A firm rents guided vehicles to warehouses for their busy months. The vehicles are driven against sills, loaded unevenly and handled by strangers. Loose wiring between motors and controllers causes many of the breakdowns. The firm needs a compact electric gearmotor for a vehicle's wheel, with its controller built in.

The rotor's angle must be known at switch-on, so that the wheel starts without a twitch. Floors are level and no holding brake is wanted; a dead vehicle must roll when pushed by hand. Units share a bus and take CANopen or Modbus over RS485. A hirer's mechanic must be able to change a unit and set its address with hand tools and no computer. Use is indoors and dry, at 5 to 35 °C, for two shifts a day.

The chassis plate is aluminium, 250 × 250 × 6 mm, bored 62 H7, with four holes for M6 on a 78 mm circle. The wheel hub is bored 16 H7 for a 5 mm standard key and an M5 end screw, and lies 8 to 37 mm outside the mounting face. The fused 48 V battery cannot always take braking energy, so the vehicle carries a 4.7 ohm resistor.

| Need | Target or limit |
|---|---|
| Volume | 3,000 a year |
| Motor rating | 300 W at 48 V |
| Continuous torque at the wheel | 28 N m, up to at least 85 rpm |
| Short torque | 75 N m for 3 s |
| Top wheel speed | 125 rpm |
| Load on the shaft | 400 N across it, 23.5 mm from the mounting face; 300 N inward |
| Play at the wheel | 20 arcmin at most |
| Size, shaft included | 215 long, 80 wide, 105 mm high |
| Mass | 3 kg at most |
| Protection | IP20 |
| Running time with the gearbox unopened | 8,000 h |
| Factory cost | 290 euros at most |

# The design

**From 300 W to 28 N m**

At 3,000 rpm, 300 W is 300/314 = 0.96 N m. If the gears pass on about 91%, I need 28/(0.96 × 0.91) = 32:1. That gives 94 rpm at the rating, and 125 rpm asks 4,000 rpm of the motor.

A worm would give the ratio in one step, but a dead vehicle might not roll. One planetary stage of 32:1 needs a ring with 31 times the sun's teeth: with a 12-tooth sun at module 0.6 that is 372 teeth, or 223 mm. So I take two planetary stages, 8:1 and then 4:1. Both run in one ring of 84 teeth, so one broached piece serves twice, which helps the cost aim. The first stage has a sun of 12 and three planets of 36; the second has a sun of 28 and four planets of 28. The order matters. Planets of 36 teeth are 22.3 mm across on an orbit of 14.4 mm radius, and only three fit. The slow stage carries four times the torque, and there four fit.

**Where the controller goes**

An 80 mm motor would be shorter, but with a 28 mm controller on top it stands 108 mm high, over the limit. A 60 mm frame leaves room. Putting the same 28 mm stack behind the motor instead makes the unit about 218 mm long, also over. So the controller lies on top. The price is that the electronics sit on a warm motor.

The chassis settles the gearbox's section. In a 60 mm square the corner is 42.4 mm from the axis, and an M6 thread on the 78 mm circle reaches 42. I make it 70 square, with the corners cut back 6.

**Wheel loads and the output end**

The hub's 400 N acts 24.5 mm outside the middle of the front output bearing. The two bearings stand 16.6 mm apart, so the front one, a 6004, carries 400 × 41.1/16.6 = 990 N, and the 6806 behind it 590 N. Both sit in one C45 steel pilot, whose seats are ground in one holding. An inward push passes from the shaft's circlip through the 6004 to the pilot's rib, and an outward pull reaches the same rib through the 6806. A picked shim sets the preload.

The output shaft and second carrier are one forging in 42CrMo4. I size the gearing for 83 N m, which 24 A rms gives for 3 s. Torsion in the 16 mm shaft is 83,000/804 = 103 MPa before the keyway's notch. Each of the four pins takes 83/(4 × 0.0168) = 1,235 N, acting 5.6 mm from the carrier. In the 7 mm shank that is about 200 MPa, or some 600 at its notched shoulder, easy for hardened 100Cr6, which bears over 1,500. The pins are cold-headed, since seven go into each unit. The planets run on needle cages.

Suns and planets are 16MnCr5, hobbed and case-hardened. The suns are shifted out by 0.4 of a module, and planets and ring are shifted to match, so that the 12-tooth sun is not undercut. The ring gear is tempered to 30 HRC before broaching and is not quenched afterwards, which would pull it out of round. It is shrunk into the housing, with a knurl at one end against turning. Its soft flanks stay open until their pressure and wear are worked out; the remedy is nitriding.

**A stator that can be wound**

The motor has twelve slots and ten poles. The wire is 1.06 mm, 14 turns a coil, and runs at 8/0.88 = 9 A/mm² at the rating. Neighbouring coils end up only about 0.2 mm apart, so no winding needle can pass between them. I therefore split the core. A star of teeth, tied by thin bridges at the bore, takes finished coils from outside; then a yoke ring is pressed over it. This costs a second stamping die, an extra joint in the flux path and some leakage through the bridges.

The torque constant is 0.12 N m/A, so 8 A gives 0.96 N m. At 4,000 rpm the back voltage between lines peaks at 0.12 × 0.816 × 419 = 41 V, below the battery's 48.

The magnets are bonded on a steel yoke, between brass balance rings and under a 0.2 mm stainless sleeve, 0.5 mm clear of the core. The rotor runs in a 6002, held by a circlip, and a 608, preloaded by a wave washer. A magnet on its rear end faces an absolute angle sensor, so the controller knows the rotor's angle at once. It does not know the wheel's, which nobody asked for.

**Housings and electronics**

Gearbox housing, motor body and drive base have constant sections, so they are cut from aluminium profiles and machined only where something fits. Front flange and end shield have hubs and pockets and are die-cast in A380 with draft; they carry stock on their seats for turning. Milling all five from solid would work too, but wastes metal and machine time against the cost aim. The encoder cover, the drive cover, the guard and the coils' end insulators are moulded in glass-filled nylon. Nylon doesn't screen the drive as a casting would, so its radio noise is to be tested. The remaining round pieces are turned from bar or tube.

The power transistors hang under the lower board and press on the base through a silicone pad. A control board stacks above it on pillars. The vehicle's plugs all enter from the top and latch. The supply socket lies in a well with room for fingers round its plug. There are two bus sockets, in and on, and a six-way switch sets the address and the terminators. Above 60 V a chopper sends braking energy to the vehicle's resistor, 60²/4.7 = 766 W while it is on.

Three phase leads and the encoder harness rise inside the encoder cover and enter the drive through one grommet. None of them is exposed, and none crosses a moving joint.

**Building and changing it**

The ring gear goes into the bare, hot housing first. Then come the pilot, the output stage from behind, and its seal, front bearing, shim and circlip from the front. The input stage, grease and rear plate follow. The finished motor is turned into mesh and held by four M5 screws; base, boards, cover, key and guard go on last. In the field the whole unit is changed: wheel off, four M6 out, plugs off. The gearbox, full of press fits, goes back to the workshop.

**Against the brief**

- **Volume, 3,000 a year:** not shown. The profiles, castings and headed pins suit it; cycle times have to be worked out.
- **300 W at 48 V, and 28 N m:** 300 W is met by calculation, 0.96 × 314, up to 94 rpm. The torque isn't shown: 0.96 × 32 × 0.91 = 28 has no reserve, and the 91% is estimated. The winding's heat must be worked out for more current. Running without a time limit is to be tested. Losses are about 67 W: 29 in the copper, 27 in the gears and the rest in iron, seals and drive. I estimate that the case warms by 36 to 50 K on the given plate; a smaller plate lowers the rating. In a hall at 35 °C that makes 71 to 85 °C, and bare metal so hot burns a hand in about a second. So a nylon tray and roof stand about 2 mm or more off the gearbox and the motor, with 4 mm slots for air in the tray's floor. The drive cover is nylon too, and leaves the plugs and the address switch in the open. With about 18 W/m²K across the side gaps and 10 outside, the tray runs 13 to 18 K below the metal, and nylon passes its heat to a hand slowly. The lid screws' four flush heads stay bare (nylon screws must replace them), and so do the pilot and shaft once the wheel is off, and the gearbox's front face once the unit is out. So the label bears the sign for a hot surface, and a mechanic must let the unit cool first. The guard and the nylon drive cover hinder the cooling, so the warming, the rating and the guard's own warmth have to be tested at 28 N m with both on. So has the air round the boards: the two bus transceivers bear 85 °C at most, which leaves nothing in hand over the hottest case, so both must become 125 °C types.
- **75 N m for 3 s:** not yet certain. About 83 is a tenth over, on the same 91%; tooth roots and keyway must be worked out, and the ring gear's soft flanks tested at it. The key is a weak place too: 83/0.008 = 10,400 N on 20 × 2.1 mm of hub flank is nearly 250 MPa, so the hub must be steel, which the firm has yet to confirm.
- **125 rpm:** to be tested. By calculation there are 7 V in hand with warm magnets; load, cold magnets and a flat battery all eat into that. The firm must name its lowest voltage; field weakening may be needed.
- **400 N and 300 N:** met by calculation; 990 and 590 N are far below the bearings' static ratings of about 5 and 2.9 kN. Even at 1.2 kN, push and preload included, the 6004 lasts (9.4/1.2)³ = 480 million turns; 8,000 h take 45.
- **Plate and hub:** 62 h7 and four M6 on 78 mm fit the plate. The shaft ends 37.5 mm out, past the hub's 37, so a flat washer can't clamp the hub; the shaft must lose 1 mm.
- **Play:** 13.2 of 20 arcmin at nominal size, 10.6 in the teeth and 2.6 in the needles; tolerances must be added before it counts as met.
- **Size:** met. With its guard the unit is 195 × 79 × 99 mm, of 215 × 80 × 105, without the vehicle's plugs.
- **Mass:** met by estimate, 2.6 kg of 3 with the guard, which is about 0.1 kg of it.
- **IP20:** met; at about 4 mm, no opening admits a 12 mm finger. It will not stand hosing down.
- **Angle at switch-on, and both buses:** magnet, sensor, transceivers and sockets are there; with their software, to be tested.
- **8,000 h, rolling when dead, and the change by hand tools:** to be tested.
- **Cost:** not costed, and to be priced against 290 euros before release. The shared ring gear, the sawn profiles and the castings serve it.

design.py (build123d, millimetres) builds the pieces and their assembly, and ends with product, the parts list, where each made piece names the folder of its shop programs. Part 1 of 3:

FILE: design.py
"""Integrated 48 V, 300 W servo gearmotor for the wheel of a guided vehicle: 32:1 planetary reducer, absolute encoder, drive on top."""

import math

from build123d import *


# Round pieces are built about z, which becomes the product's x. A station (..._AT) is measured along it from the gearbox's rear face.
# A turned profile is a list of (diameter, z) or (diameter, z, chamfer), from the rear to the front.

# ---- Fits, on the diameter
PRESS = 0.03  # a made shaft over its bore
SPIGOT_PLAY = 0.03  # a spigot under its bore
BEARING_GRIP = 0.008  # the tight limit of a j6 seat in the bearing's bore, and of a JS6 seat (J7 in aluminium) round it
PIN_GRIP = 0.03  # a planet pin over its seat
FLANK_GRIP = 0.02  # a key or spline over its seat
NEEDLE_PLAY = 0.01  # a g5 pin under its needles, in an H6 bore
SHRINK = 0.08  # stator and ring gear over their aluminium bores, which are heated bare to take them
PLATE_GRIP = 0.08  # the rear plate over its bore, which widens when the ring gear is shrunk in beside it
PLUG_GRIP = 0.04
SEAL_GRIP = 0.2  # a lip seal's rubber coat over its bore
GLUE_GAP = 0.05
LEAD_IN = 0.5
EDGE = 0.3
M3_CLEAR, M5_CLEAR = 3.4, 5.5
M3_SINK = 6.8  # for ISO 10642
CAST_DRAFT, CORE_DRAFT, MOULD_DRAFT = 1.5, 3, 1

# ---- Standard parts: bore, outside, width, then the inner ring's outside and the outer ring's bore
CARRIER_BEARING = (30, 42, 7, 33.7, 38.4)  # 6806
OUTPUT_BEARING = (20, 42, 12, 27, 36)  # 6004
FRONT_BEARING = (15, 32, 9, 20.4, 27)  # 6002
REAR_BEARING = (8, 22, 7, 12.5, 17.6)  # 608
OUTPUT_SEAL, MOTOR_SEAL = (25, 35, 5), (15, 24, 5)  # form A
OUTPUT_SHIM, CARRIER_SHIM = (20, 28, 0.2), (25, 35, 0.5)  # DIN 988
CARRIER_BUSH = (6, 8, 6)
SHAFT_CLIP_GROOVE, BORE_CLIP_GROOVE, CLIP_T, CLIP_SLOT = 19, 33.7, 1.2, 1.3  # DIN 471 20 and DIN 472 32
WAVE_ROOM, WAVE_FREE, RACE_DEPTH = 1.2, 1.7, 0.5
CORD, GLAND_DEPTH, GLAND_W = 1, 0.75, 1.5  # O-rings squeezed 25% in grooves filled to 70%
SPIGOT_O_RING, PLATE_O_RING, PILOT_O_RING, PILOT_GLAND_AT = 50, 52, 45, -3

# ---- Gearbox, outside
GEARBOX_SIDE, GEARBOX_LENGTH, GEARBOX_CORNER = 70, 58, 6
MOUNT_CIRCLE, MOUNT_THREAD, MOUNT_DEPTH = 78, 6, 12  # four M6 for the chassis
PILOT_D, PILOT_HEIGHT, PILOT_CHAMFER = 62, 6, 1  # h7
SHAFT_D, SHAFT_TIP_AT, SHAFT_CHAMFER = 16, 95.5, 0.8  # h7
SHAFT_SHOULDER_AT = GEARBOX_LENGTH + PILOT_HEIGHT + 2
END_THREAD, END_DEPTH = 5, 12  # DIN 332 D
KEY_W, KEY_LENGTH, KEY_SEAT, KEY_AT = 5, 25, 3, 81.5  # DIN 6885 A
KEYWAY_W = KEY_W - FLANK_GRIP  # P9
OUTPUT_ANGLE = 200

# ---- Gearing: two stages on one ring. Play at the output: 10.6 arcmin in the teeth and 2.6 in the needles
MODULE, PRESSURE_ANGLE, SHIFT, BACKLASH = 0.6, 20, 0.4, 0.02  # suns shifted out, planets and ring in
RING_TEETH, RING_ADDENDUM = 84, 0.8
SUN1_TEETH, PLANET1_TEETH, PLANETS1, PLANET1_W = 12, 36, 3, 8
SUN2_TEETH, PLANET2_TEETH, PLANETS2, PLANET2_W = 28, 28, 4, 10
RATIO1, RATIO2 = 1 + RING_TEETH / SUN1_TEETH, 1 + RING_TEETH / SUN2_TEETH
ORBIT1, ORBIT2 = MODULE * (SUN1_TEETH + PLANET1_TEETH) / 2, MODULE * (SUN2_TEETH + PLANET2_TEETH) / 2
PIN1_D, PIN1_HOLE, PIN1_HEAD, PLANET1_BORE, WASHER1_D = 6, 5, 11, 9, 12  # needle cage K 6x9x8
PIN2_D, PIN2_HOLE, PIN2_HEAD, PLANET2_BORE, WASHER2_D = 8, 7, 13, 11, 14  # needle cage K 8x11x10
WASHER_T, PLANET_PLAY, HEAD_T, PIN_EDGE, PIN_FILLET = 0.5, 0.1, 1, 0.2, 0.6
CARRIER1_D, CARRIER1_T, CARRIER2_D, CARRIER2_T = 38, 4, 45, 5.5
SUN1_W, SUN1_SHANK, SUN1_SHANK_LENGTH = 8.5, 6, 13
SPLINE_D, SUN2_STUB = 17.6, 6.5  # the second sun's own teeth, topped, are the spline that drives it
CROSS_PIN_D, CROSS_PIN_FREE, CROSS_PIN_LENGTH, CROSS_PIN_AT = 2.5, 2.7, 14, -2.5  # ISO 8752
RING_D, RING_KNURL = 58, 6  # a straight knurl round its rear end bites into the housing at any angle
REAR_PLATE_D, REAR_PLATE_T, REAR_PLATE_BORE, REAR_PLATE_LIP = 59, 4.5, 18, 0.3
OUTPUT_SHOULDER_D, BUSH_HOLE_DEPTH = 33, 7
SLEEVE_D, SEAL_STEP_BORE, BEARING_RELIEF = 47, 33.4, 0.5
PILOT_CIRCLE, PILOT_SCREWS, PILOT_CBORE, PILOT_CBORE_DEPTH, PILOT_THREAD_DEPTH = 53, 6, 6, 3.2, 8

# The stack inside the gearbox, from the rear. The two shims are picked at assembly: the first carrier floats 0.1, and the output
# bearings are drawn against the two sides of the pilot's rib with 100 N. They stand 16.6 apart: 400 N on the wheel is 990 N and 590 N on them.
PLANET1_AT = REAR_PLATE_T + CARRIER_SHIM[2] + 0.1 + HEAD_T + PLANET_PLAY
CARRIER1_AT = PLANET1_AT + PLANET1_W + PLANET_PLAY + WASHER_T
SUN2_AT = CARRIER1_AT + CARRIER1_T
PLANET2_AT = SUN2_AT + 0.4 + HEAD_T + PLANET_PLAY
CARRIER2_AT = PLANET2_AT + PLANET2_W + PLANET_PLAY + WASHER_T
HOUSING_SHOULDER_AT = CARRIER2_AT + 0.6
CARRIER_BEARING_AT = CARRIER2_AT + CARRIER2_T + BEARING_RELIEF
RIB_AT = CARRIER_BEARING_AT + CARRIER_BEARING[2]
OUTPUT_BEARING_AT = GEARBOX_LENGTH + PILOT_HEIGHT - 1 - OUTPUT_BEARING[2]
OUTPUT_SEAL_AT = OUTPUT_BEARING_AT - BEARING_RELIEF  # its air side
SHAFT_CLIP_AT = OUTPUT_BEARING_AT + OUTPUT_BEARING[2] + OUTPUT_SHIM[2]
SUN1_AT = CARRIER1_AT - 0.5 - SUN1_W
RING_LENGTH, SUN2_W = HOUSING_SHOULDER_AT - REAR_PLATE_T, CARRIER2_AT - WASHER_T - SUN2_AT

# ---- Motor, outside
MOTOR_SIDE, CHANNEL_R, LIP_R = 60, 5, 1.5
MOTOR_CIRCLE, MOTOR_SPIGOT, MOTOR_SPIGOT_HEIGHT, MOTOR_THREAD_DEPTH = 70, 50, 3, 11  # the 60 frame's standard face
MOTOR_HOLE = MOTOR_CIRCLE / 2 * math.cos(math.radians(45))
FLANGE_T, EAR_T, FLANGE_CORNER = 8, 6.5, 4
BODY_LENGTH, SHIELD_T, COVER_LENGTH = 64, 4.5, 18.5
GROOVE_R, GROOVE_FIRST, GROOVE_PITCH, GROOVES = 0.4, 14.2, 1.3, 3
PORT_OUT, PORT_ASIDE = 26.5, 16.5  # tie screws stand in one pinwheel, the cover's screws in the other
TIE_NOTCH_W, TIE_HEAD_DEPTH, TIE_TIP_DEPTH, TIE_LENGTH = 6.5, 3.5, 5, 75
COVER_STEP, COVER_STEP_W = 3.5, 9
LABEL_W, LABEL_H, LABEL_T = 12.5, 20.5, 0.1
BODY_AT = -FLANGE_T - BODY_LENGTH
COVER_AT = BODY_AT - SHIELD_T

# ---- Motor, inside
# The core is a star of teeth in a yoke ring, so that the coils are wound apart and pushed on from outside.
# 0.11 ohm a phase and 0.12 N m/A warm: 8 A rms lose 29 W at 110 C.
STATOR_D, STATOR_BORE, LAMINATION_T, LAMINATIONS, SLOTS, POLES = 55, 30, 0.5, 80, 12, 10
CORE_LENGTH, CORE_FRONT_AT = LAMINATIONS * LAMINATION_T, -22.5
CORE_AT = CORE_FRONT_AT - CORE_LENGTH
TOOTH_W, TOOTH_FROM, TOOTH_TO, TOOTH_SEAT, SLOT_R = 4.8, 16, 24.6, 0.5, 0.25  # each tooth ends in a seat in the yoke
BRIDGE_W, BRIDGE_T = 2, 0.5  # ties two teeth at the bore
PEG_D, PEG_LENGTH, PEG_CIRCLE, PEGS = 0.9, 1.5, 32.1, 4  # they stand in the slots' floors
LINER_T = 0.2
INSULATOR_T, INSULATOR_BORE, INSULATOR_HEIGHT = 1.2, 30.2, 5.5
COIL_GAP, WIRE_D, COIL_END = 0.1, 1.06, (21, 3.4)  # 14 turns in layers of 7, 5 and 2
THERMISTOR, THERMISTOR_OUT, THERMISTOR_HOLE, SENSOR_LEAD_D = (1.8, 4), 20.7, 2, 1  # on the lowest coil's end turns
BODY_LAND, SPIGOT_LENGTH, SPIGOT_WALL = 53, 2.5, 2.2
SPIGOT_BORE, SHIELD_SPIGOT_BORE = BODY_LAND - 2 * SPIGOT_WALL, STATOR_D - 2 * SPIGOT_WALL
FRONT_BEARING_AT, FLANGE_HUB_D, FLANGE_HUB_AT, FLANGE_WEB_T, FLANGE_WEB_BORE = -13, 37.4, -16.5, 3, 19
SEAL_HUB_D, FLANGE_POCKET_D, POCKET_R = 30, 44.6, 1
REAR_BEARING_AT, SHIELD_HUB_D, SHIELD_HUB_HEIGHT, SHIELD_WEB_T, SHIELD_BORE = -73, 27.6, 6.5, 2.5, 14
SHIELD_RIM_D, SHIELD_RIM_T, SHIELD_RIM_HEIGHT = 50, 2, 1.5
LEAD_HEIGHT, LEAD_PITCH, LEAD_D = 18.3, 3.5, 1.8
LEAD_WINDOW, LEAD_GROMMET_WALL, LEAD_GROMMET_LIP = (11.5, 4.5), 0.75, 1
SENSOR_WINDOW, SENSOR_GROMMET_WALL = (5, 2.6), 0.6
YOKE_BORE, YOKE_D, MAGNET_D, MAGNET_ARC = 16, 22, 28.6, 34
BALANCE_T, MAGNET_SLEEVE_D, MAGNET_SLEEVE_T = 2, 29, 0.2
ROTOR_COLLAR_D, ROTOR_STEP_D, ROTOR_STUB_D, ROTOR_STUB_LENGTH = 19, 11.5, 5, 3.5
HOLDER_AT, HOLDER_D, HOLDER_LENGTH, SENSOR_MAGNET = -74, 9, 7, (6, 2.5)
POST_D, POST_HEIGHT, POST_OUT, POST_THREAD, POST_DEPTH = 6, 6.5, 15, 2.5, 5.5
COVER_WALL, COVER_BOSS_R, COVER_FLOOR_R, COVER_CORING = 2, 2, 0.5, 4.5
SCREW_BOSS, NOTCH_BOSS, STEP_BOSS = (7.2, 6.8), (8.4, 8.2), (8.6, 9.6)  # in from the side and from the channel

# ---- Drive
BOX_LENGTH, BOX_WIDTH, BOX_HEIGHT, BOX_FRONT_AT, BOX_R = 95, 60, 25, -0.5, 1.2
BOX_WALL, BOX_DRAFT, BOX_CORE_DRAFT = 1.5, 1, 2
BOX_AT = BOX_FRONT_AT - BOX_LENGTH / 2
BASE_LENGTH, BASE_WIDTH, BASE_T = 93, 58, 3
RAIL_W, RAIL_HEIGHT, RAIL_SPAN, RAIL_LENGTH = 8, 5.7, 56.6, 90.6  # the cover's rim stands on the base, round the rails
WELL_FROM, WELL_W, WELL_DEPTH, WELL_R = 17.5, 33, 5.5, 1.5  # room for the fingers round the supply plug
BASE_SCREWS_AT, BASE_SCREW_ASIDE = (-66, -15), 12
GROMMET_AT, GROMMET_HOLE, GROMMET_WALL, GROMMET_LIP, GROMMET_BARB = -85, (17, 11), 1.5, 2, 0.8  # both plugs pass through it
BOARD_T, BOARD_LENGTH, BOARD_WIDTH, BOARD_R, BOARD_AT = 1.6, 71, 54, 2, -38.5
BOARD_HOLE, BOARD_HOLES = 3.2, [(x, y) for x in (-31.5, 31.5) for y in (-23, 23)]
WING_LENGTH, WING_W = 13, 16  # two more bus capacitors stand beside the leads
LOWER_STANDOFF, LOWER_THREAD, UPPER_STANDOFF, UPPER_THREAD = 11, 6, 6, 4.5
COIL_BOARD_D, COIL_BOARD_BORE, COIL_END_HOLE, LEAD_HOLE = 49, 30, 1.3, 1.4
ENCODER_BOARD, ENCODER_HOLE, HARNESS_D = (38, 22), 2.7, 2.6
PAD_SIZE, PAD_T = (17, 26), 2

# Parts on the boards: size, and place from the board's middle
FET_SIZE, FET_COLUMNS, FET_ROWS = (6, 5.2, 1), (-6, 2), (-9, 0, 9)  # low side, high side; phases U, V, W
POWER_SOCKET, POWER_SOCKET_XY, POWER_LATCH = (11.5, 12, 14.8), (28.5, 0), 4  # Mega-Fit, and the room for its plug's latch
POWER_PINS_X, POWER_PEG_XY, POWER_PEG_HOLE = 0.58, (-2.6, 8.02), 3
PHASE_SOCKET, PHASE_SOCKET_XY, PHASE_GRIP = (9, 12, 5.2), (-30.7, 0), 4.5  # MR30
POWER_PITCH, POWER_PIN_HOLE, PHASE_PINS_X, PHASE_PIN_HOLE, PIN_PLAY, PIN_TAIL = 5.7, 1.8, -22, 1.9, 0.25, 3
HEADER_POLES, HEADER_PITCH, HEADER_XY = 8, 2.54, (-1, 16.4)
ENCODER_SOCKET, THERMISTOR_SOCKET, ENCODER_GRIP = (4.1, 10.8, 4.2), (4.1, 5.8, 4.2), 2  # JST GH
DRIVE_ENCODER_XY, SENSOR_SOCKET_XY, THERMISTOR_SOCKET_XY = (-32.5, 0), (0, 7), (0, -7)
BUS_SOCKET, BUS_POLES, BUS_SOCKETS_XY = (15, 6.4, 7.8), 5, [(0.5, -23), (18.5, -23)]  # JST XA, in and on, each with CAN and RS485
IO_SOCKET, IO_POLES, IO_SOCKET_XY = (6.4, 22.5, 7.8), 8, (11.5, 0)  # JST XA
SWITCH_SIZE, SWITCH_WAYS, SWITCH_XY = (17.4, 9.8, 6), 6, (-18.3, -21.3)  # four address bits and the two terminators
LAMP_D, LAMPS_XY = 3, [(17.5, 23), (23, 23)]
SENSOR_CHIP, BUS_CHIP, CAN_CHIP_XY, RS485_CHIP_XY = (5, 6.4, 1.1), (4.9, 6, 1.75), (-2, -11), (-12, -11)  # over their leads
WINDOW_PLAY, BOARD_NOTCH_PLAY = 0.6, 1.5

# ---- Touch guard: a tray round gearbox and motor, and a roof over the gearbox. No gap or slot is wide enough for a finger
GUARD_W, GUARD_REAR_W, GUARD_H, GUARD_WALL, GUARD_R = 79, 70, 78.5, 1.5, 5
GUARD_AT, GUARD_STEP_AT, GUARD_ROOF_AT, GUARD_FRONT_AT = -99, -4, 0.5, 57
GUARD_OFF, GUARD_FOOT_D, GUARD_CBORE, GUARD_CBORE_DEPTH, GUARD_THREAD_DEPTH = 5.5, 9, 6.5, 3.5, 8  # its outside stands 5.5 off the gearbox, above and below
GUARD_SCREWS = [(x, y) for x in (17, 41) for y in (-18.5, 18.5)]
GUARD_SLOT, GUARD_SLOTS = (36, 4), [(x, y) for x in (-72, -30, 28) for y in (-27, -10, 0, 10, 27)]

AXIS_HEIGHT = GUARD_OFF + GEARBOX_SIDE / 2  # the guard's underside is z = 0
BASE_Z = AXIS_HEIGHT + MOTOR_SIDE / 2
POWER_Z = BASE_Z + RAIL_HEIGHT
CONTROL_Z = POWER_Z + BOARD_T + LOWER_STANDOFF
BOX_Z = BASE_Z + BASE_T
CEILING = CONTROL_Z + BOARD_T + UPPER_STANDOFF - BOX_Z  # the cover rests on the upper standoffs

UP, DOWN = (Align.CENTER, Align.CENTER, Align.MIN), (Align.CENTER, Align.CENTER, Align.MAX)


# ---- Patterns and sketches


def turned(point, angle):
    c, s = math.cos(math.radians(angle)), math.sin(math.radians(angle))
    return (point[0] * c - point[1] * s, point[0] * s + point[1] * c)


def pattern(point, count):
    return [turned(point, 360 * k / count) for k in range(count)]


def lean(height, draft):
    return height * math.tan(math.radians(draft))


TIES, COVER_SCREWS = pattern((PORT_OUT, -PORT_ASIDE), 4), pattern((PORT_OUT, PORT_ASIDE), 4)
MOTOR_HOLES, MOUNT_HOLES = pattern((MOTOR_HOLE, MOTOR_HOLE), 4), pattern(turned((MOUNT_CIRCLE / 2, 0), 45), 4)
PILOT_HOLES = pattern((PILOT_CIRCLE / 2, 0), PILOT_SCREWS)
PINS1, PINS2 = pattern((ORBIT1, 0), PLANETS1), pattern((ORBIT2, 0), PLANETS2)
POSTS, PEG_PLACES = pattern((POST_OUT, 0), 2), pattern(turned((PEG_CIRCLE / 2, 0), 45), PEGS)
BASE_SCREWS = [(x, y) for x in BASE_SCREWS_AT for y in (-BASE_SCREW_ASIDE, BASE_SCREW_ASIDE)]
BOX_SCREWS = [(x + BOARD_AT - BOX_AT, y) for x, y in BOARD_HOLES]
LEADS = [(k * LEAD_PITCH, LEAD_HEIGHT) for k in (-1, 0, 1)]
POWER_PINS = [(POWER_PINS_X + i * POWER_PITCH / 2, j * POWER_PITCH / 2) for i in (-1, 1) for j in (-1, 1)]
POWER_PEGS = [(POWER_PEG_XY[0], side * POWER_PEG_XY[1]) for side in (-1, 1)]
COIL_ENDS = [turned((COIL_END[0], side * COIL_END[1]), 360 * k / SLOTS) for k in range(SLOTS) for side in (-1, 1)]


def chamfered(outer, inner=None):
    """The corners (radius, z) of a turned section, outside and inside, with their chamfers."""
    inner = inner or [(0, outer[0][1]), (0, outer[-1][1])]
    ring = [(p[0] / 2, p[1], p[2] if len(p) > 2 else 0) for p in outer + inner[::-1]]
    corners = []
    for k, (r, z, size) in enumerate(ring):
        ways = [Vector(q[0] - r, q[1] - z).normalized() * size for q in (ring[k - 1], ring[(k + 1) % len(ring)])] if size else [Vector(0, 0)]
        corners.append([(r + way.X, z + way.Y) for way in ways])
    return sum(corners[: len(outer)], []), sum(corners[len(outer) :], [])[::-1]


def section(outer, inner=None):
    outside, inside = chamfered(outer, inner)
    with BuildSketch(Plane.XZ) as sketch:
        Polygon(*outside, *inside[::-1], align=None)
    return sketch.sketch


def bore_section(inner):
    """The room inside a turned bore."""
    _, inside = chamfered([(1000, inner[0][1]), (1000, inner[-1][1])], inner)
    with BuildSketch(Plane.XZ) as sketch:
        Polygon((0, inside[0][1]), *inside, (0, inside[-1][1]), align=None)
    return sketch.sketch


def plain(d, length, edge=EDGE):
    return [(d, 0, edge), (d, length, edge)]


def pocket_section(inner_d, outer_d, mouth, floor):
    """A cast ring-shaped pocket, its diameters at the mouth, with draft and round corners."""
    slope = lean(abs(floor - mouth), CORE_DRAFT)
    with BuildSketch(Plane.XZ) as sketch:
        Polygon((inner_d / 2, mouth), (outer_d / 2, mouth), (outer_d / 2 - slope, floor), (inner_d / 2 + slope, floor), align=None)
        fillet(sketch.vertices().filter_by(lambda v: abs(v.Y - floor) < 0.01), POCKET_R)
    return sketch.sketch


def frame_outline(wall=0):
    """The 60 frame with a channel at each corner for the flange screws and their key."""
    reach = MOTOR_SIDE / 2
    with BuildSketch() as sketch:
        Rectangle(MOTOR_SIDE - 2 * wall, MOTOR_SIDE - 2 * wall)
        with Locations(*pattern((MOTOR_HOLE - CHANNEL_R + reach / 2,) * 2, 4)):
            RectangleRounded(reach + 2 * wall, reach + 2 * wall, CHANNEL_R + wall, mode=Mode.SUBTRACT)
        if not wall:
            fillet(sketch.vertices().filter_by(lambda v: max(abs(v.X), abs(v.Y)) > reach - 0.01), LIP_R)
    return sketch.sketch


def body_outline():
    with BuildSketch() as sketch:
        add(frame_outline())
        with Locations(*[p for k in range(GROOVES) for side in (-1, 1) for p in pattern((MOTOR_SIDE / 2, side * (GROOVE_FIRST + k * GROOVE_PITCH)), 4)]):
            Circle(GROOVE_R, mode=Mode.SUBTRACT)
    return sketch.sketch


def notches(hand, width, z=0):
    """Four notches round the screws of one pinwheel, open to the side and to the channel."""
    with BuildSketch(Plane.XY.offset(z)) as sketch:
        with Locations(*pattern((PORT_OUT - TIE_NOTCH_W / 2 + 6, hand * (PORT_ASIDE - width / 2 + 6)), 4)):
            RectangleRounded(12, 12, TIE_NOTCH_W / 2 - 0.25)
    return sketch.sketch


def gear_flank(teeth, shift, tip, root, thinner):
    """Radius and half tooth angle at the root, and at the foot, middle and tip of the involute."""
    alpha = math.radians(PRESSURE_ANGLE)
    base = MODULE * teeth / 2 * math.cos(alpha)
    at_pitch = (MODULE * (math.pi / 2 + 2 * shift * math.tan(alpha)) - thinner) / (MODULE * teeth) + math.tan(alpha) - alpha
    foot = max(base, root)
    half = lambda r: math.degrees(at_pitch - math.tan(math.acos(base / r)) + math.acos(base / r))
    return [(root, half(foot)), *[(r, half(r)) for r in (foot, (foot + tip) / 2, tip)]]


def gear_outline(teeth, shift, addendum=1, dedendum=1.25, thinner=BACKLASH):
    """Involute teeth, the first on +x."""
    pitch_r = MODULE * (teeth / 2 + shift)
    root, foot, middle, tip = gear_flank(teeth, shift, pitch_r + addendum * MODULE, pitch_r - dedendum * MODULE, thinner)
    step, edges = 360 / teeth, []
    for k in range(teeth):
        at = lambda p, side, more=0: turned((p[0], 0), k * step + side * p[1] + more)
        for side in (-1, 1):
            edges.append(Edge.make_three_point_arc(at(foot, side), at(middle, side), at(tip, side)))
            if foot[0] > root[0]:
                edges.append(Edge.make_line(at(root, side), at(foot, side)))
        edges.append(Edge.make_three_point_arc(at(tip, -1), at(tip, 0), at(tip, 1)))
        edges.append(Edge.make_three_point_arc(at(root, 1), at(root, 0, step / 2), at(root, -1, step)))
    with BuildSketch() as sketch:
        make_face(edges)
    return sketch.sketch


def tip_d(teeth, shift):
    return MODULE * (teeth + 2 + 2 * shift)


def ring_void():
    return gear_outline(RING_TEETH, -SHIFT, addendum=1.25, dedendum=RING_ADDENDUM, thinner=-BACKLASH)


def spline_void():
    """Tight on the sun's flanks and on its topped tips, clear of its roots."""
    addendum = (SPLINE_D - tip_d(SUN2_TEETH, SHIFT)) / (2 * MODULE) + 1
    return gear_outline(SUN2_TEETH, SHIFT, addendum=addendum, dedendum=1, thinner=BACKLASH + FLANK_GRIP)


# ---- Gearbox

HOUSING_IN = [
    (REAR_PLATE_D, 0, EDGE), (REAR_PLATE_D, REAR_PLATE_T), (RING_D, REAR_PLATE_T, EDGE), (RING_D, HOUSING_SHOULDER_AT),
    (SLEEVE_D, HOUSING_SHOULDER_AT, EDGE), (SLEEVE_D, GEARBOX_LENGTH, LEAD_IN),
]


def housing_outline():
    with BuildSketch() as sketch:
        Rectangle(GEARBOX_SIDE, GEARBOX_SIDE)
        chamfer(sketch.vertices(), GEARBOX_CORNER)
    return sketch.sketch


def make_gearbox_housing():
    with BuildPart() as housing:
        extrude(housing_outline(), amount=GEARBOX_LENGTH)
        revolve(bore_section(HOUSING_IN), Axis.Z, mode=Mode.SUBTRACT)
        with Locations(*MOTOR_HOLES):
            Cylinder(5 / 2, MOTOR_THREAD_DEPTH, align=UP, mode=Mode.SUBTRACT)
        with Locations((0, 0, GEARBOX_LENGTH)):
            with Locations(*MOUNT_HOLES):
                Hole(MOUNT_THREAD / 2, MOUNT_DEPTH)
            with Locations(*PILOT_HOLES):
                Hole(3 / 2, PILOT_THREAD_DEPTH)
        with Locations(*[Location((y, side * GEARBOX_SIDE / 2, x), (-90 * side, 0, 0)) for side in (-1, 1) for x, y in GUARD_SCREWS]):
            Hole(3 / 2, GUARD_THREAD_DEPTH)  # M3 for the touch guard
    return housing.part


SLEEVE_LENGTH, PILOT_BORE = GEARBOX_LENGTH - CARRIER_BEARING_AT, OUTPUT_BEARING[1] - BEARING_GRIP
PILOT_OUT = [(SLEEVE_D - SPIGOT_PLAY, -SLEEVE_LENGTH, LEAD_IN), (SLEEVE_D - SPIGOT_PLAY, 0), (PILOT_D, 0, 0.2), (PILOT_D, PILOT_HEIGHT, PILOT_CHAMFER)]
RIB_REAR, RIB_FRONT, SEAL_STEP = (station - GEARBOX_LENGTH for station in (RIB_AT, OUTPUT_BEARING_AT, OUTPUT_SEAL_AT - OUTPUT_SEAL[2]))
PILOT_REAR_IN = [
    (PILOT_BORE, -SLEEVE_LENGTH, LEAD_IN), (PILOT_BORE, RIB_REAR), (CARRIER_BEARING[4], RIB_REAR), (CARRIER_BEARING[4], RIB_REAR + BEARING_RELIEF), (SEAL_STEP_BORE, RIB_REAR + BEARING_RELIEF),
]
PILOT_FRONT_IN = [(SEAL_STEP_BORE, SEAL_STEP), (OUTPUT_SEAL[1], SEAL_STEP), (OUTPUT_SEAL[1], RIB_FRONT, LEAD_IN), (PILOT_BORE, RIB_FRONT), (PILOT_BORE, PILOT_HEIGHT, LEAD_IN)]


def make_pilot():
    """Both output bearings sit in this one steel sleeve, with the seal in the rib between them."""
    with BuildPart() as pilot:
        revolve(section(PILOT_OUT, PILOT_REAR_IN + PILOT_FRONT_IN), Axis.Z)
        with BuildSketch(Plane.XY.offset(PILOT_GLAND_AT)):
            Circle(SLEEVE_D / 2)
            Circle(SLEEVE_D / 2 - GLAND_DEPTH, mode=Mode.SUBTRACT)
        extrude(amount=GLAND_W, mode=Mode.SUBTRACT)
        with Locations(*[(x, y, PILOT_HEIGHT) for x, y in PILOT_HOLES]):
            CounterBoreHole(M3_CLEAR / 2, PILOT_CBORE / 2, PILOT_CBORE_DEPTH, PILOT_HEIGHT)
    return pilot.part


RING_BORE = MODULE * (RING_TEETH - 2 * SHIFT - 2 * RING_ADDENDUM)
RING_OUT = plain(RING_D + SHRINK, RING_LENGTH, LEAD_IN)


def make_ring_gear():
    with BuildPart() as ring:
        Cylinder(RING_OUT[0][0] / 2, RING_LENGTH, align=UP)
        chamfer(ring.edges().filter_by(GeomType.CIRCLE), LEAD_IN)
        extrude(ring_void(), amount=RING_LENGTH, mode=Mode.SUBTRACT)
        Cone(RING_BORE / 2 + LEAD_IN, RING_BORE / 2 - LEAD_IN, 2 * LEAD_IN, align=UP, mode=Mode.SUBTRACT)  # leads the planets of both stages in
    return ring.part


REAR_PLATE_OUT = [*plain(REAR_PLATE_D + PLATE_GRIP, REAR_PLATE_T), (CARRIER_SHIM[0] - 0.2, REAR_PLATE_T), (CARRIER_SHIM[0] - 0.2, REAR_PLATE_T + REAR_PLATE_LIP)]
REAR_PLATE_IN = [
    (MOTOR_SPIGOT + 2 * GLAND_W, 0), (MOTOR_SPIGOT + 2 * GLAND_W, GLAND_DEPTH), (MOTOR_SPIGOT, GLAND_DEPTH, EDGE), (MOTOR_SPIGOT, MOTOR_SPIGOT_HEIGHT + 0.1),
    (REAR_PLATE_BORE, MOTOR_SPIGOT_HEIGHT + 0.1), (REAR_PLATE_BORE, REAR_PLATE_T + REAR_PLATE_LIP),
]


def make_rear_plate():
    with BuildPart() as plate:
        revolve(section(REAR_PLATE_OUT, REAR_PLATE_IN), Axis.Z)
        with BuildSketch(Plane.XY.offset(REAR_PLATE_T)):
            Circle((PLATE_O_RING + CORD + GLAND_W) / 2)
            Circle((PLATE_O_RING + CORD - GLAND_W) / 2, mode=Mode.SUBTRACT)
        extrude(amount=-GLAND_DEPTH, mode=Mode.SUBTRACT)  # seals on the ring gear
    return plate.part


CARRIER_SEAT, OUTPUT_SEAT = CARRIER_BEARING[0] + BEARING_GRIP, OUTPUT_BEARING[0] + BEARING_GRIP
OUTPUT_LENGTH, PIN2_DEPTH = SHAFT_TIP_AT - CARRIER2_AT, CARRIER2_T + BEARING_RELIEF + EDGE
SEAT_FROM, LAND_FROM, LAND_TO, SEAT_TO = (station - CARRIER2_AT for station in (CARRIER_BEARING_AT, RIB_AT, OUTPUT_SEAL_AT, SHAFT_SHOULDER_AT))
OUTPUT_OUT = [
    *plain(CARRIER2_D, CARRIER2_T), (OUTPUT_SHOULDER_D, CARRIER2_T), (OUTPUT_SHOULDER_D, SEAT_FROM), (CARRIER_SEAT, SEAT_FROM), (CARRIER_SEAT, LAND_FROM, LEAD_IN),
    (OUTPUT_SEAL[0], LAND_FROM), (OUTPUT_SEAL[0], LAND_TO, SHAFT_CHAMFER), (OUTPUT_SEAT, LAND_TO),  # no shoulder meets the front bearing: its shim sets the preload
    (OUTPUT_SEAT, SEAT_TO, LEAD_IN), (SHAFT_D, SEAT_TO), (SHAFT_D, OUTPUT_LENGTH, SHAFT_CHAMFER),
]


def make_output_shaft():
    with BuildPart() as shaft:
        revolve(section(OUTPUT_OUT), Axis.Z)
        with BuildSketch(Plane.XY.offset(SHAFT_CLIP_AT - CARRIER2_AT)):
            Circle(OUTPUT_SEAL[0] / 2)
            Circle(SHAFT_CLIP_GROOVE / 2, mode=Mode.SUBTRACT)
        extrude(amount=CLIP_SLOT, mode=Mode.SUBTRACT)
        with Locations(*PINS2):
            Cylinder(PIN2_HOLE / 2, PIN2_DEPTH, align=UP, mode=Mode.SUBTRACT)
            Cone(PIN2_HOLE / 2 + PIN_EDGE, PIN2_HOLE / 2, PIN_EDGE, align=UP, mode=Mode.SUBTRACT)
        revolve(bore_section([(CARRIER_BUSH[1], 0, EDGE), (CARRIER_BUSH[1], BUSH_HOLE_DEPTH)]), Axis.Z, mode=Mode.SUBTRACT)
        with Locations((0, 0, OUTPUT_LENGTH)):
            CounterSinkHole(END_THREAD / 2, END_THREAD / 2 + 0.75, END_DEPTH, 60)
        with BuildSketch(Plane.YZ.offset(SHAFT_D / 2 - KEY_SEAT)):
            with Locations((0, KEY_AT - CARRIER2_AT)):
                SlotOverall(KEY_LENGTH - KEY_W + KEYWAY_W, KEYWAY_W, rotation=90)
        extrude(amount=KEY_SEAT, mode=Mode.SUBTRACT)
    return shaft.part


CARRIER1_OUT = plain(CARRIER1_D, CARRIER1_T)
SPLINE_BORE = tip_d(SUN2_TEETH, SHIFT) - 4 * MODULE


def make_input_carrier():
    with BuildPart() as carrier:
        revolve(section(CARRIER1_OUT), Axis.Z)
        extrude(spline_void(), amount=CARRIER1_T, mode=Mode.SUBTRACT)
        with Locations((0, 0, CARRIER1_T)):
            Cone(SPLINE_BORE / 2 - LEAD_IN, SPLINE_BORE / 2 + LEAD_IN, 2 * LEAD_IN, align=DOWN, mode=Mode.SUBTRACT)
        with Locations(*PINS1):
            Cylinder(PIN1_HOLE / 2, CARRIER1_T, align=UP, mode=Mode.SUBTRACT)
            Cone(PIN1_HOLE / 2 + PIN_EDGE, PIN1_HOLE / 2, PIN_EDGE, align=UP, mode=Mode.SUBTRACT)
    return carrier.part


def pin_profile(d, hole, head, width, carrier):
    """Head, raceway and shank. The shoulder at z = 0 stops on the carrier, which sets the planet's end play under the head."""
    under = -(WASHER_T + width + 2 * PLANET_PLAY)
    return [(head, under - HEAD_T, PIN_EDGE), (head, under), (d - NEEDLE_PLAY, under), (d - NEEDLE_PLAY, 0), (hole + PIN_GRIP, 0), (hole + PIN_GRIP, carrier - PIN_EDGE, EDGE)]


PIN1_OUT, PIN2_OUT = pin_profile(PIN1_D, PIN1_HOLE, PIN1_HEAD, PLANET1_W, CARRIER1_T), pin_profile(PIN2_D, PIN2_HOLE, PIN2_HEAD, PLANET2_W, CARRIER2_T)


def planet_pin(profile):
    with BuildPart() as pin:
        revolve(section(profile), Axis.Z)
        fillet(pin.edges().filter_by(GeomType.CIRCLE).group_by(Axis.Z)[2].sort_by(SortBy.RADIUS)[0], PIN_FILLET)  # under the head, clear of the cage
    return pin.part


def make_input_planet_pin():
    return planet_pin(PIN1_OUT)


def make_output_planet_pin():
    return planet_pin(PIN2_OUT)


def planet(teeth, width, bore):
    with BuildPart() as gear:
        extrude(gear_outline(teeth, -SHIFT), amount=width)
        revolve(section(plain(tip_d(teeth, -SHIFT) + 0.1, width, EDGE + 0.05), plain(bore, width, 0.2)), Axis.Z, mode=Mode.INTERSECT)
    return gear.part


def make_input_planet():
    return planet(PLANET1_TEETH, PLANET1_W, PLANET1_BORE)


def make_output_planet():
    return planet(PLANET2_TEETH, PLANET2_W, PLANET2_BORE)


SUN1_SHANK_OUT = [(SUN1_SHANK - SPIGOT_PLAY, -SUN1_SHANK_LENGTH, LEAD_IN), (SUN1_SHANK - SPIGOT_PLAY, 0)]  # it slides in, and is turned until the cross pin enters
SPLINE_OUT = [(SPLINE_D + PRESS, -CARRIER1_T, LEAD_IN), (SPLINE_D + PRESS, 0)]  # the full teeth's ends stop on the carrier
SUN2_STUB_OUT = [(CARRIER_BUSH[0] - 0.04, SUN2_W), (CARRIER_BUSH[0] - 0.04, SUN2_W + SUN2_STUB, LEAD_IN)]


def make_input_sun():
    with BuildPart() as sun:
        extrude(gear_outline(SUN1_TEETH, SHIFT), amount=SUN1_W)
        revolve(section(plain(tip_d(SUN1_TEETH, SHIFT) + 0.1, SUN1_W, EDGE + 0.05)), Axis.Z, mode=Mode.INTERSECT)
        revolve(section(SUN1_SHANK_OUT), Axis.Z)
        with Locations((0, 0, CROSS_PIN_AT - SUN1_AT)):
            Cylinder(CROSS_PIN_D / 2, 2 * SUN1_SHANK, rotation=(0, 90, 0), mode=Mode.SUBTRACT)
    return sun.part


def make_output_sun():
    with BuildPart() as sun:
        with BuildSketch(Plane.XY.offset(-CARRIER1_T)):
            add(gear_outline(SUN2_TEETH, SHIFT))
        extrude(amount=CARRIER1_T + SUN2_W)
        blank = tip_d(SUN2_TEETH, SHIFT) + 0.1
        revolve(section([*SPLINE_OUT, (blank, 0), (blank, SUN2_W, EDGE + 0.05)]), Axis.Z, mode=Mode.INTERSECT)
        revolve(section(SUN2_STUB_OUT), Axis.Z)
    return sun.part


# ---- Motor

FRONT_SEAT_END = FRONT_BEARING_AT + FRONT_BEARING[2]
MOTOR_SEAL_AT = MOTOR_SPIGOT_HEIGHT - MOTOR_SEAL[2]
FLANGE_BORE = FRONT_BEARING[1] - BEARING_GRIP
FLANGE_REAR_IN = [(FLANGE_BORE, FLANGE_HUB_AT, LEAD_IN), (FLANGE_BORE, FRONT_SEAT_END), (FRONT_BEARING[4], FRONT_SEAT_END), (FRONT_BEARING[4], FRONT_SEAT_END + LEAD_IN), (FLANGE_WEB_BORE, FRONT_SEAT_END + LEAD_IN)]
FLANGE_FRONT_IN = [(FLANGE_WEB_BORE, MOTOR_SEAL_AT), (MOTOR_SEAL[1], MOTOR_SEAL_AT), (MOTOR_SEAL[1], MOTOR_SPIGOT_HEIGHT, LEAD_IN)]
FLANGE_REAR_SPIGOT = [(BODY_LAND - SPIGOT_PLAY, -FLANGE_T - SPIGOT_LENGTH, LEAD_IN), (BODY_LAND - SPIGOT_PLAY, -FLANGE_T)]
FLANGE_FRONT_SPIGOT = [(MOTOR_SPIGOT - SPIGOT_PLAY, 0), (MOTOR_SPIGOT - SPIGOT_PLAY, MOTOR_SPIGOT_HEIGHT, LEAD_IN)]


def flange_plate(stock=0):
    """The square with its ears; stock is what the casting has more on its two faces."""
    with BuildPart() as plate:
        with BuildSketch(Plane.XY.offset(stock)):
            RectangleRounded(MOTOR_SIDE + 2 * lean(stock, CAST_DRAFT), MOTOR_SIDE + 2 * lean(stock, CAST_DRAFT), FLANGE_CORNER)
        extrude(amount=-FLANGE_T - 2 * stock, taper=CAST_DRAFT)
        with BuildSketch(Plane.XY.offset(-EAR_T)):
            with Locations(*pattern((MOTOR_HOLE - CHANNEL_R + 8,) * 2, 4)):
                RectangleRounded(16, 16, CHANNEL_R)
        extrude(amount=-FLANGE_T, taper=-CORE_DRAFT, mode=Mode.SUBTRACT)
    return plate.part


def tie_head_notches(stock=0):
    """The tie screws' heads lie below the flange's face, in notches open to the side."""
    with BuildPart() as room:
        with BuildSketch(Plane.XY.offset(-TIE_HEAD_DEPTH)):
            with PolarLocations(0, 4):
                with Locations((PORT_OUT + TIE_NOTCH_W / 2, -PORT_ASIDE)):
                    SlotOverall(2 * TIE_NOTCH_W, TIE_NOTCH_W)
        extrude(amount=TIE_HEAD_DEPTH + stock, taper=-CORE_DRAFT)
    return room.part


def flange_hub(stock=0):
    """The bearing hub's outside, with draft."""
    wider = 2 * lean(-FLANGE_WEB_T - FLANGE_HUB_AT, CORE_DRAFT)
    return [(FLANGE_HUB_D - 2 * lean(stock, CORE_DRAFT), FLANGE_HUB_AT - stock), (FLANGE_HUB_D + wider, -FLANGE_WEB_T)]


def flange_pockets(stock=0):
    """The cast pockets behind and in front of the web."""
    rear, wider = -FLANGE_T - SPIGOT_LENGTH - stock, 2 * lean(stock, CORE_DRAFT)
    return [pocket_section(FLANGE_HUB_D + 2 * lean(rear - FLANGE_HUB_AT, CORE_DRAFT), SPIGOT_BORE + wider, rear, -FLANGE_WEB_T),
            pocket_section(SEAL_HUB_D - wider, FLANGE_POCKET_D + wider, MOTOR_SPIGOT_HEIGHT + stock, 0)]


def make_front_flange():
    with BuildPart() as flange:
        add(flange_plate())
        for profile in (FLANGE_REAR_SPIGOT, FLANGE_FRONT_SPIGOT, flange_hub()):
            revolve(section(profile), Axis.Z)
        for pocket in flange_pockets():
            revolve(pocket, Axis.Z, mode=Mode.SUBTRACT)
        revolve(bore_section(FLANGE_REAR_IN + FLANGE_FRONT_IN), Axis.Z, mode=Mode.SUBTRACT)
        with Locations((0, 0, FRONT_BEARING_AT)):
            Cylinder(BORE_CLIP_GROOVE / 2, CLIP_SLOT, align=DOWN, mode=Mode.SUBTRACT)
        add(tie_head_notches(), mode=Mode.SUBTRACT)
        with Locations(*TIES):
            Hole(M3_CLEAR / 2, FLANGE_T)
        with Locations(*MOTOR_HOLES):
            Hole(M5_CLEAR / 2, FLANGE_T)
    return flange.part


BODY_IN = [(STATOR_D, 0, LEAD_IN), (STATOR_D, CORE_FRONT_AT - BODY_AT), (BODY_LAND, CORE_FRONT_AT - BODY_AT), (BODY_LAND, BODY_LENGTH, LEAD_IN)]


def make_motor_body():
    with BuildPart() as body:
        with BuildSketch():
            add(body_outline())
            with Locations(*TIES, *COVER_SCREWS):
                Circle(M3_CLEAR / 2, mode=Mode.SUBTRACT)
        extrude(amount=BODY_LENGTH)
        revolve(bore_section(BODY_IN), Axis.Z, mode=Mode.SUBTRACT)
        with Locations(*[Location((y, MOTOR_SIDE / 2, x - BODY_AT), (-90, 0, 0)) for x, y in BASE_SCREWS]):
            Hole(3 / 2, 10)  # M3 for the drive's base
    return body.part


SHIELD_FLOOR = REAR_BEARING_AT - WAVE_ROOM - BODY_AT
SHIELD_IN = [(SHIELD_BORE, -SHIELD_T), (SHIELD_BORE, SHIELD_FLOOR), (REAR_BEARING[1], SHIELD_FLOOR), (REAR_BEARING[1], SHIELD_HUB_HEIGHT, LEAD_IN)]
SHIELD_SPIGOT = [(STATOR_D - SPIGOT_PLAY, 0), (STATOR_D - SPIGOT_PLAY, SPIGOT_LENGTH, LEAD_IN)]


def shield_casting(spigot, stock=0):
    """The end shield before its bore and holes; stock is what it has more on its front faces."""
    floor, rim_lean = SHIELD_WEB_T - SHIELD_T, 2 * lean(SHIELD_RIM_HEIGHT, 2 * CORE_DRAFT)
    hub_d = lambda z: SHIELD_HUB_D + 2 * lean(SHIELD_HUB_HEIGHT - z, CORE_DRAFT)
    rim_z, rim_bore = -SHIELD_T - SHIELD_RIM_HEIGHT, SHIELD_RIM_D - 2 * SHIELD_RIM_T
    with BuildPart() as shield:
        with BuildSketch(Plane.XY.offset(stock)):
            add(frame_outline())
        extrude(amount=-SHIELD_T - stock, taper=CAST_DRAFT)
        revolve(section(spigot), Axis.Z)
        revolve(section([(hub_d(z), z) for z in (floor, SHIELD_HUB_HEIGHT + stock)]), Axis.Z)
        revolve(pocket_section(hub_d(SPIGOT_LENGTH + stock), SHIELD_SPIGOT_BORE + 2 * lean(stock, CORE_DRAFT), SPIGOT_LENGTH + stock, floor), Axis.Z, mode=Mode.SUBTRACT)
        revolve(section([(SHIELD_RIM_D - rim_lean, rim_z), (SHIELD_RIM_D, -SHIELD_T)], [(rim_bore + rim_lean, rim_z), (rim_bore, -SHIELD_T)]), Axis.Z)  # locates the cover
        with Locations(*[(x, y, -SHIELD_T) for x, y in POSTS]):
            Cone(POST_D / 2, POST_D / 2 + lean(POST_HEIGHT, CORE_DRAFT), POST_HEIGHT, align=DOWN)  # carry the encoder board
        with BuildSketch(Plane.XY.offset(-SHIELD_T)):
            with Locations((0, LEAD_HEIGHT)):
                SlotOverall(*LEAD_WINDOW)
            with Locations((0, -THERMISTOR_OUT)):
                SlotOverall(*SENSOR_WINDOW)
        extrude(amount=SHIELD_WEB_T, taper=-CORE_DRAFT, mode=Mode.SUBTRACT)  # for the phase leads and the thermistor's
    return shield.part


def make_end_shield():
    with BuildPart() as shield:
        add(shield_casting(SHIELD_SPIGOT))
        revolve(bore_section(SHIELD_IN), Axis.Z, mode=Mode.SUBTRACT)
        with Locations(*TIES, *COVER_SCREWS):
            Hole(3 / 2, SHIELD_T)
        with Locations(*[(x, y, -SHIELD_T - POST_HEIGHT) for x, y in POSTS]):
            Cylinder(POST_THREAD / 2, POST_DEPTH, align=UP, mode=Mode.SUBTRACT)
    return shield.part


def encoder_cover_skin():
    with BuildPart() as skin:
        extrude(frame_outline(), amount=-COVER_LENGTH, taper=MOULD_DRAFT)
        chamfer(skin.faces().sort_by(Axis.Z)[0].edges(), LEAD_IN)
        extrude(notches(1, COVER_STEP_W, COVER_STEP - COVER_LENGTH), amount=-COVER_STEP, taper=-MOULD_DRAFT, mode=Mode.SUBTRACT)
    return skin.part


def make_encoder_cover():
    depth = COVER_LENGTH - COVER_WALL
    corner = lambda boss, hand: pattern((MOTOR_SIDE / 2 - boss[0] + 8, hand * (MOTOR_HOLE - CHANNEL_R - boss[1] + 8)), 4)
    with BuildPart() as cover:
        add(encoder_cover_skin())
        with BuildSketch(mode=Mode.PRIVATE) as room:
            add(frame_outline(COVER_WALL))
            with Locations(*corner(SCREW_BOSS, 1), *corner(NOTCH_BOSS, -1)):
                RectangleRounded(16, 16, COVER_BOSS_R, mode=Mode.SUBTRACT)  # bosses round the screws and the notches
            fillet(room.vertices().filter_by(lambda v: max(abs(v.X), abs(v.Y)) > MOTOR_SIDE / 2 - COVER_WALL - 0.01), 1)
        hollow = extrude(room.sketch, amount=-depth, taper=MOULD_DRAFT, mode=Mode.PRIVATE)
        with BuildSketch(Plane.XY.offset(COVER_STEP - depth), mode=Mode.PRIVATE) as steps:
            with Locations(*corner(STEP_BOSS, 1)):
                RectangleRounded(16, 16, TIE_NOTCH_W / 2 + 1)
        add(hollow - extrude(steps.sketch, amount=-COVER_STEP - 1, taper=-MOULD_DRAFT, mode=Mode.PRIVATE), mode=Mode.SUBTRACT)
        fillet(cover.faces().filter_by(Plane.XY).filter_by_position(Axis.Z, -depth - 0.1, 0.1 - depth).edges(), COVER_FLOOR_R)
        extrude(notches(-1, TIE_NOTCH_W, -TIE_TIP_DEPTH), amount=TIE_TIP_DEPTH, taper=-MOULD_DRAFT, mode=Mode.SUBTRACT)  # for the tie screws' tips
        with Locations(*[(x, y, -TIE_TIP_DEPTH) for x, y in pattern((PORT_OUT - 0.7, 0.7 - PORT_ASIDE), 4)]):
            Cone(COVER_CORING / 2 - lean(depth - TIE_TIP_DEPTH, MOULD_DRAFT), COVER_CORING / 2, depth - TIE_TIP_DEPTH, align=DOWN, mode=Mode.SUBTRACT)
        with Locations(*COVER_SCREWS):
            Cone(M3_CLEAR / 2 - 0.05, M3_CLEAR / 2 + 0.15, COVER_LENGTH - COVER_STEP, align=DOWN, mode=Mode.SUBTRACT)
        with BuildSketch(Plane.XZ.offset(-MOTOR_SIDE / 2)):
            with Locations((0, -depth / 2)):
                Trapezoid(GROMMET_HOLE[0] + GROMMET_BARB + 1 + 2 * lean(depth, MOULD_DRAFT), depth, 90 - MOULD_DRAFT, rotation=180)
        extrude(amount=2 * COVER_WALL, mode=Mode.SUBTRACT)  # the way up to the drive
    return cover.part


def star_corners():
    """The star's outline: twelve straight teeth, tied at the bore by thin bridges."""
    half, end = 180 / SLOTS, TOOTH_TO + TOOTH_SEAT + PRESS / 2
    side = [(end, TOOTH_W / 2), (TOOTH_FROM, TOOTH_W / 2), turned((STATOR_BORE / 2 + BRIDGE_T, -BRIDGE_W / 2), half)]
    return [turned(p, 2 * half * k) for k in range(SLOTS) for p in [(x, -y) for x, y in side[::-1]] + side]


def yoke_corners():
    """The yoke's opening: a flat behind each coil, and in it the seat of the tooth."""
    half, seat = 180 / SLOTS, (TOOTH_W + GLUE_GAP) / 2
    side = [(TOOTH_TO + TOOTH_SEAT, seat), (TOOTH_TO, seat)]
    return [turned(p, 2 * half * k) for k in range(SLOTS) for p in [(x, -y) for x, y in side[::-1]] + side + [(TOOTH_TO, lean(TOOTH_TO, half))]]


def make_lamination():
    with BuildPart() as lamination:
        with BuildSketch() as star:
            Polygon(*star_corners(), align=None)
            fillet(star.vertices().filter_by(lambda v: math.hypot(v.X, v.Y) > TOOTH_TO), SLOT_R)
            Circle(STATOR_BORE / 2, mode=Mode.SUBTRACT)
        extrude(amount=LAMINATION_T)
    return lamination.part


def make_yoke_lamination():
    with BuildPart() as lamination:
        with BuildSketch():
            Circle((STATOR_D + SHRINK) / 2)
            Polygon(*yoke_corners(), align=None, mode=Mode.SUBTRACT)
        extrude(amount=LAMINATION_T)
    return lamination.part


def make_coil_insulator():
    with BuildPart() as insulator:
        with BuildSketch():
            RegularPolygon(TOOTH_FROM, SLOTS, major_radius=False, rotation=180 / SLOTS)
        extrude(amount=INSULATOR_HEIGHT, taper=MOULD_DRAFT / 2)  # stops the coils, and carries their board
        with BuildSketch():
            with PolarLocations(INSULATOR_BORE / 2, SLOTS):
                Rectangle(TOOTH_TO - GLUE_GAP - INSULATOR_BORE / 2, TOOTH_W, align=(Align.MIN, Align.CENTER))
        extrude(amount=INSULATOR_T)
        Cone(INSULATOR_BORE / 2, INSULATOR_BORE / 2 + lean(INSULATOR_HEIGHT, MOULD_DRAFT / 2), INSULATOR_HEIGHT, align=UP, mode=Mode.SUBTRACT)
        with Locations(*PEG_PLACES):
            Cone(PEG_D / 2 - 0.03, PEG_D / 2, PEG_LENGTH, align=DOWN)
    return insulator.part


ROTOR_AT, YOKE_SEAT_AT = HOLDER_AT - ROTOR_STUB_LENGTH, CORE_AT - BALANCE_T - LEAD_IN

ROTOR_REAR = [
    (ROTOR_STUB_D - GLUE_GAP, ROTOR_AT, EDGE), (ROTOR_STUB_D - GLUE_GAP, HOLDER_AT), (REAR_BEARING[0] + BEARING_GRIP, HOLDER_AT, LEAD_IN),
    (REAR_BEARING[0] + BEARING_GRIP, REAR_BEARING_AT + REAR_BEARING[2]), (ROTOR_STEP_D, REAR_BEARING_AT + REAR_BEARING[2]), (ROTOR_STEP_D, YOKE_SEAT_AT),
    (YOKE_BORE + PRESS, YOKE_SEAT_AT, LEAD_IN), (YOKE_BORE + PRESS, CORE_FRONT_AT + BALANCE_T), (ROTOR_COLLAR_D, CORE_FRONT_AT + BALANCE_T),
]
ROTOR_FRONT = [(ROTOR_COLLAR_D, FRONT_BEARING_AT, EDGE), (FRONT_BEARING[0] + BEARING_GRIP, FRONT_BEARING_AT), (FRONT_BEARING[0] + BEARING_GRIP, SUN1_AT, SHAFT_CHAMFER)]
ROTOR_HOLE_DEPTH = SUN1_SHANK_LENGTH + 1


def make_rotor_shaft():
    with BuildPart() as shaft:
        revolve(section(ROTOR_REAR + ROTOR_FRONT), Axis.Z)
        with Locations((0, 0, SUN1_AT)):
            CounterSinkHole(SUN1_SHANK / 2, SUN1_SHANK / 2 + EDGE, ROTOR_HOLE_DEPTH, 90)
        with Locations((0, 0, CROSS_PIN_AT)):
            Cylinder(CROSS_PIN_D / 2, ROTOR_COLLAR_D, rotation=(0, 90, 0), mode=Mode.SUBTRACT)
    return shaft.part


YOKE_OUT, YOKE_IN = plain(YOKE_D, CORE_LENGTH), plain(YOKE_BORE, CORE_LENGTH, LEAD_IN)
BALANCE_OUT, BALANCE_IN = plain(MAGNET_D, BALANCE_T), plain(YOKE_BORE, BALANCE_T)
HOLDER_OUT = plain(HOLDER_D, HOLDER_LENGTH)
HOLDER_POCKET = [(SENSOR_MAGNET[0] + 2 * GLUE_GAP, 0, EDGE), (SENSOR_MAGNET[0] + 2 * GLUE_GAP, SENSOR_MAGNET[1])]
HOLDER_BORE = [(ROTOR_STUB_D, HOLDER_LENGTH - ROTOR_STUB_LENGTH - 0.2), (ROTOR_STUB_D, HOLDER_LENGTH, EDGE)]


def make_rotor_yoke():
    with BuildPart() as yoke:
        revolve(section(YOKE_OUT, YOKE_IN), Axis.Z)
    return yoke.part


def make_balance_ring():
    with BuildPart() as ring:
        revolve(section(BALANCE_OUT, BALANCE_IN), Axis.Z)
    return ring.part


def make_magnet_holder():
    with BuildPart() as holder:
        revolve(section(HOLDER_OUT), Axis.Z)
        for bore in (HOLDER_POCKET, HOLDER_BORE):
            revolve(bore_section(bore), Axis.Z, mode=Mode.SUBTRACT)
    return holder.part


# ---- Drive


def base_outline():
    with BuildSketch() as sketch:
        Rectangle(BASE_WIDTH, BASE_T, align=(Align.CENTER, Align.MIN))
        with GridLocations(RAIL_SPAN - RAIL_W, 0, 2, 1):
            Rectangle(RAIL_W, RAIL_HEIGHT, align=(Align.CENTER, Align.MIN))
        fillet(sketch.vertices().filter_by(lambda v: v.Y > BASE_T + 0.01 or v.Y < 0.01 or abs(v.X) < RAIL_SPAN / 2 - 1), 0.4)
    return sketch.sketch


def make_drive_base():
    with BuildPart() as base:
        with BuildSketch(Plane.YZ):
            add(base_outline())
        extrude(amount=BASE_LENGTH / 2, both=True)
        with Locations(*[(side * BASE_LENGTH / 2, 0, BASE_T) for side in (-1, 1)]):
            Box(BASE_LENGTH - RAIL_LENGTH, BASE_WIDTH, RAIL_HEIGHT, align=UP, mode=Mode.SUBTRACT)
        with Locations(*[(x - BOX_AT, y, BASE_T) for x, y in BASE_SCREWS]):
            CounterSinkHole(M3_CLEAR / 2, M3_SINK / 2, BASE_T, 90)
        with Locations(*[(x, y, RAIL_HEIGHT) for x, y in BOX_SCREWS]):
            Hole(3 / 2, RAIL_HEIGHT)
        with BuildSketch():
            with Locations((GROMMET_AT - BOX_AT, 0)):
                SlotOverall(*GROMMET_HOLE, rotation=90)
        extrude(amount=BASE_T, mode=Mode.SUBTRACT)
    return base.part


def well(wall=0):
    """The step down to the supply socket's mouth, open to the front; with wall, its outside."""
    with BuildPart() as room:
        with BuildSketch(Plane((BOARD_AT - BOX_AT + WELL_FROM - wall, 0, BOX_HEIGHT - WELL_DEPTH - wall))):
            RectangleRounded(WELL_W, WELL_W + 2 * wall, WELL_R + wall, align=(Align.MIN, Align.CENTER))
        extrude(amount=WELL_DEPTH + wall + 1, taper=-CORE_DRAFT)
        fillet(room.faces().sort_by(Axis.Z)[0].edges(), 0.8)
    return room.part


def drive_cover_skin():
    with BuildPart() as skin:
        with BuildSketch():
            RectangleRounded(BOX_LENGTH, BOX_WIDTH, 2)
        extrude(amount=BOX_HEIGHT, taper=BOX_DRAFT)
        fillet(skin.faces().sort_by(Axis.Z)[-1].edges(), BOX_R)
        add(well(), mode=Mode.SUBTRACT)
    return skin.part


def drive_cover_moulding():
    with BuildPart() as room:
        with BuildSketch():
            RectangleRounded(BOX_LENGTH - 2 * BOX_WALL, BOX_WIDTH - 2 * BOX_WALL, 1)
        with BuildSketch(Plane.XY.offset(CEILING)):
            RectangleRounded(*[size - 2 * BOX_WALL - 2 * lean(CEILING, BOX_CORE_DRAFT) for size in (BOX_LENGTH, BOX_WIDTH)], 1)
        loft()
        fillet(room.faces().sort_by(Axis.Z)[-1].edges(), 0.8)
        add(well(BOX_WALL), mode=Mode.SUBTRACT)
    with BuildPart() as cover:
        add(drive_cover_skin())
        add(room.part, mode=Mode.SUBTRACT)
        with BuildSketch(Plane((BOARD_AT - BOX_AT, 0, BOX_HEIGHT))):  # windows
            for size, places in ((BUS_SOCKET, BUS_SOCKETS_XY), (IO_SOCKET, [IO_SOCKET_XY]), (SWITCH_SIZE, [SWITCH_XY])):
                with Locations(*places):
                    RectangleRounded(size[0] + 2 * WINDOW_PLAY, size[1] + 2 * WINDOW_PLAY, 0.8)
        extrude(amount=CEILING - BOX_HEIGHT, taper=-CORE_DRAFT, mode=Mode.SUBTRACT)
        with BuildSketch(Plane((BOARD_AT - BOX_AT + POWER_SOCKET_XY[0], POWER_SOCKET_XY[1], BOX_HEIGHT - WELL_DEPTH))) as window:
            Rectangle(POWER_SOCKET[0] + 2 * WINDOW_PLAY, POWER_SOCKET[1] + 2 * WINDOW_PLAY)
            Rectangle(POWER_SOCKET[0] / 2 + POWER_LATCH, 2 * POWER_LATCH, align=(Align.MAX, Align.CENTER))
            fillet(window.vertices(), 0.8)
        extrude(amount=-BOX_WALL, taper=-CORE_DRAFT, mode=Mode.SUBTRACT)
    return cover.part


def make_drive_cover():
    with BuildPart() as cover:
        add(drive_cover_moulding())
        with Locations(*[(x, y, BOX_HEIGHT) for x, y in BOX_SCREWS]):
            CounterSinkHole(M3_CLEAR / 2, M3_SINK / 2, BOX_HEIGHT - CEILING, 90)
        with Locations(*[(x + BOARD_AT - BOX_AT, y, BOX_HEIGHT) for x, y in LAMPS_XY]):
            Hole(M3_CLEAR / 2, BOX_HEIGHT - CEILING)
    return cover.part


def make_thermal_pad():
    with BuildPart() as pad:
        with BuildSketch():
            RectangleRounded(*PAD_SIZE, 1)
        extrude(amount=PAD_T)
    return pad.part
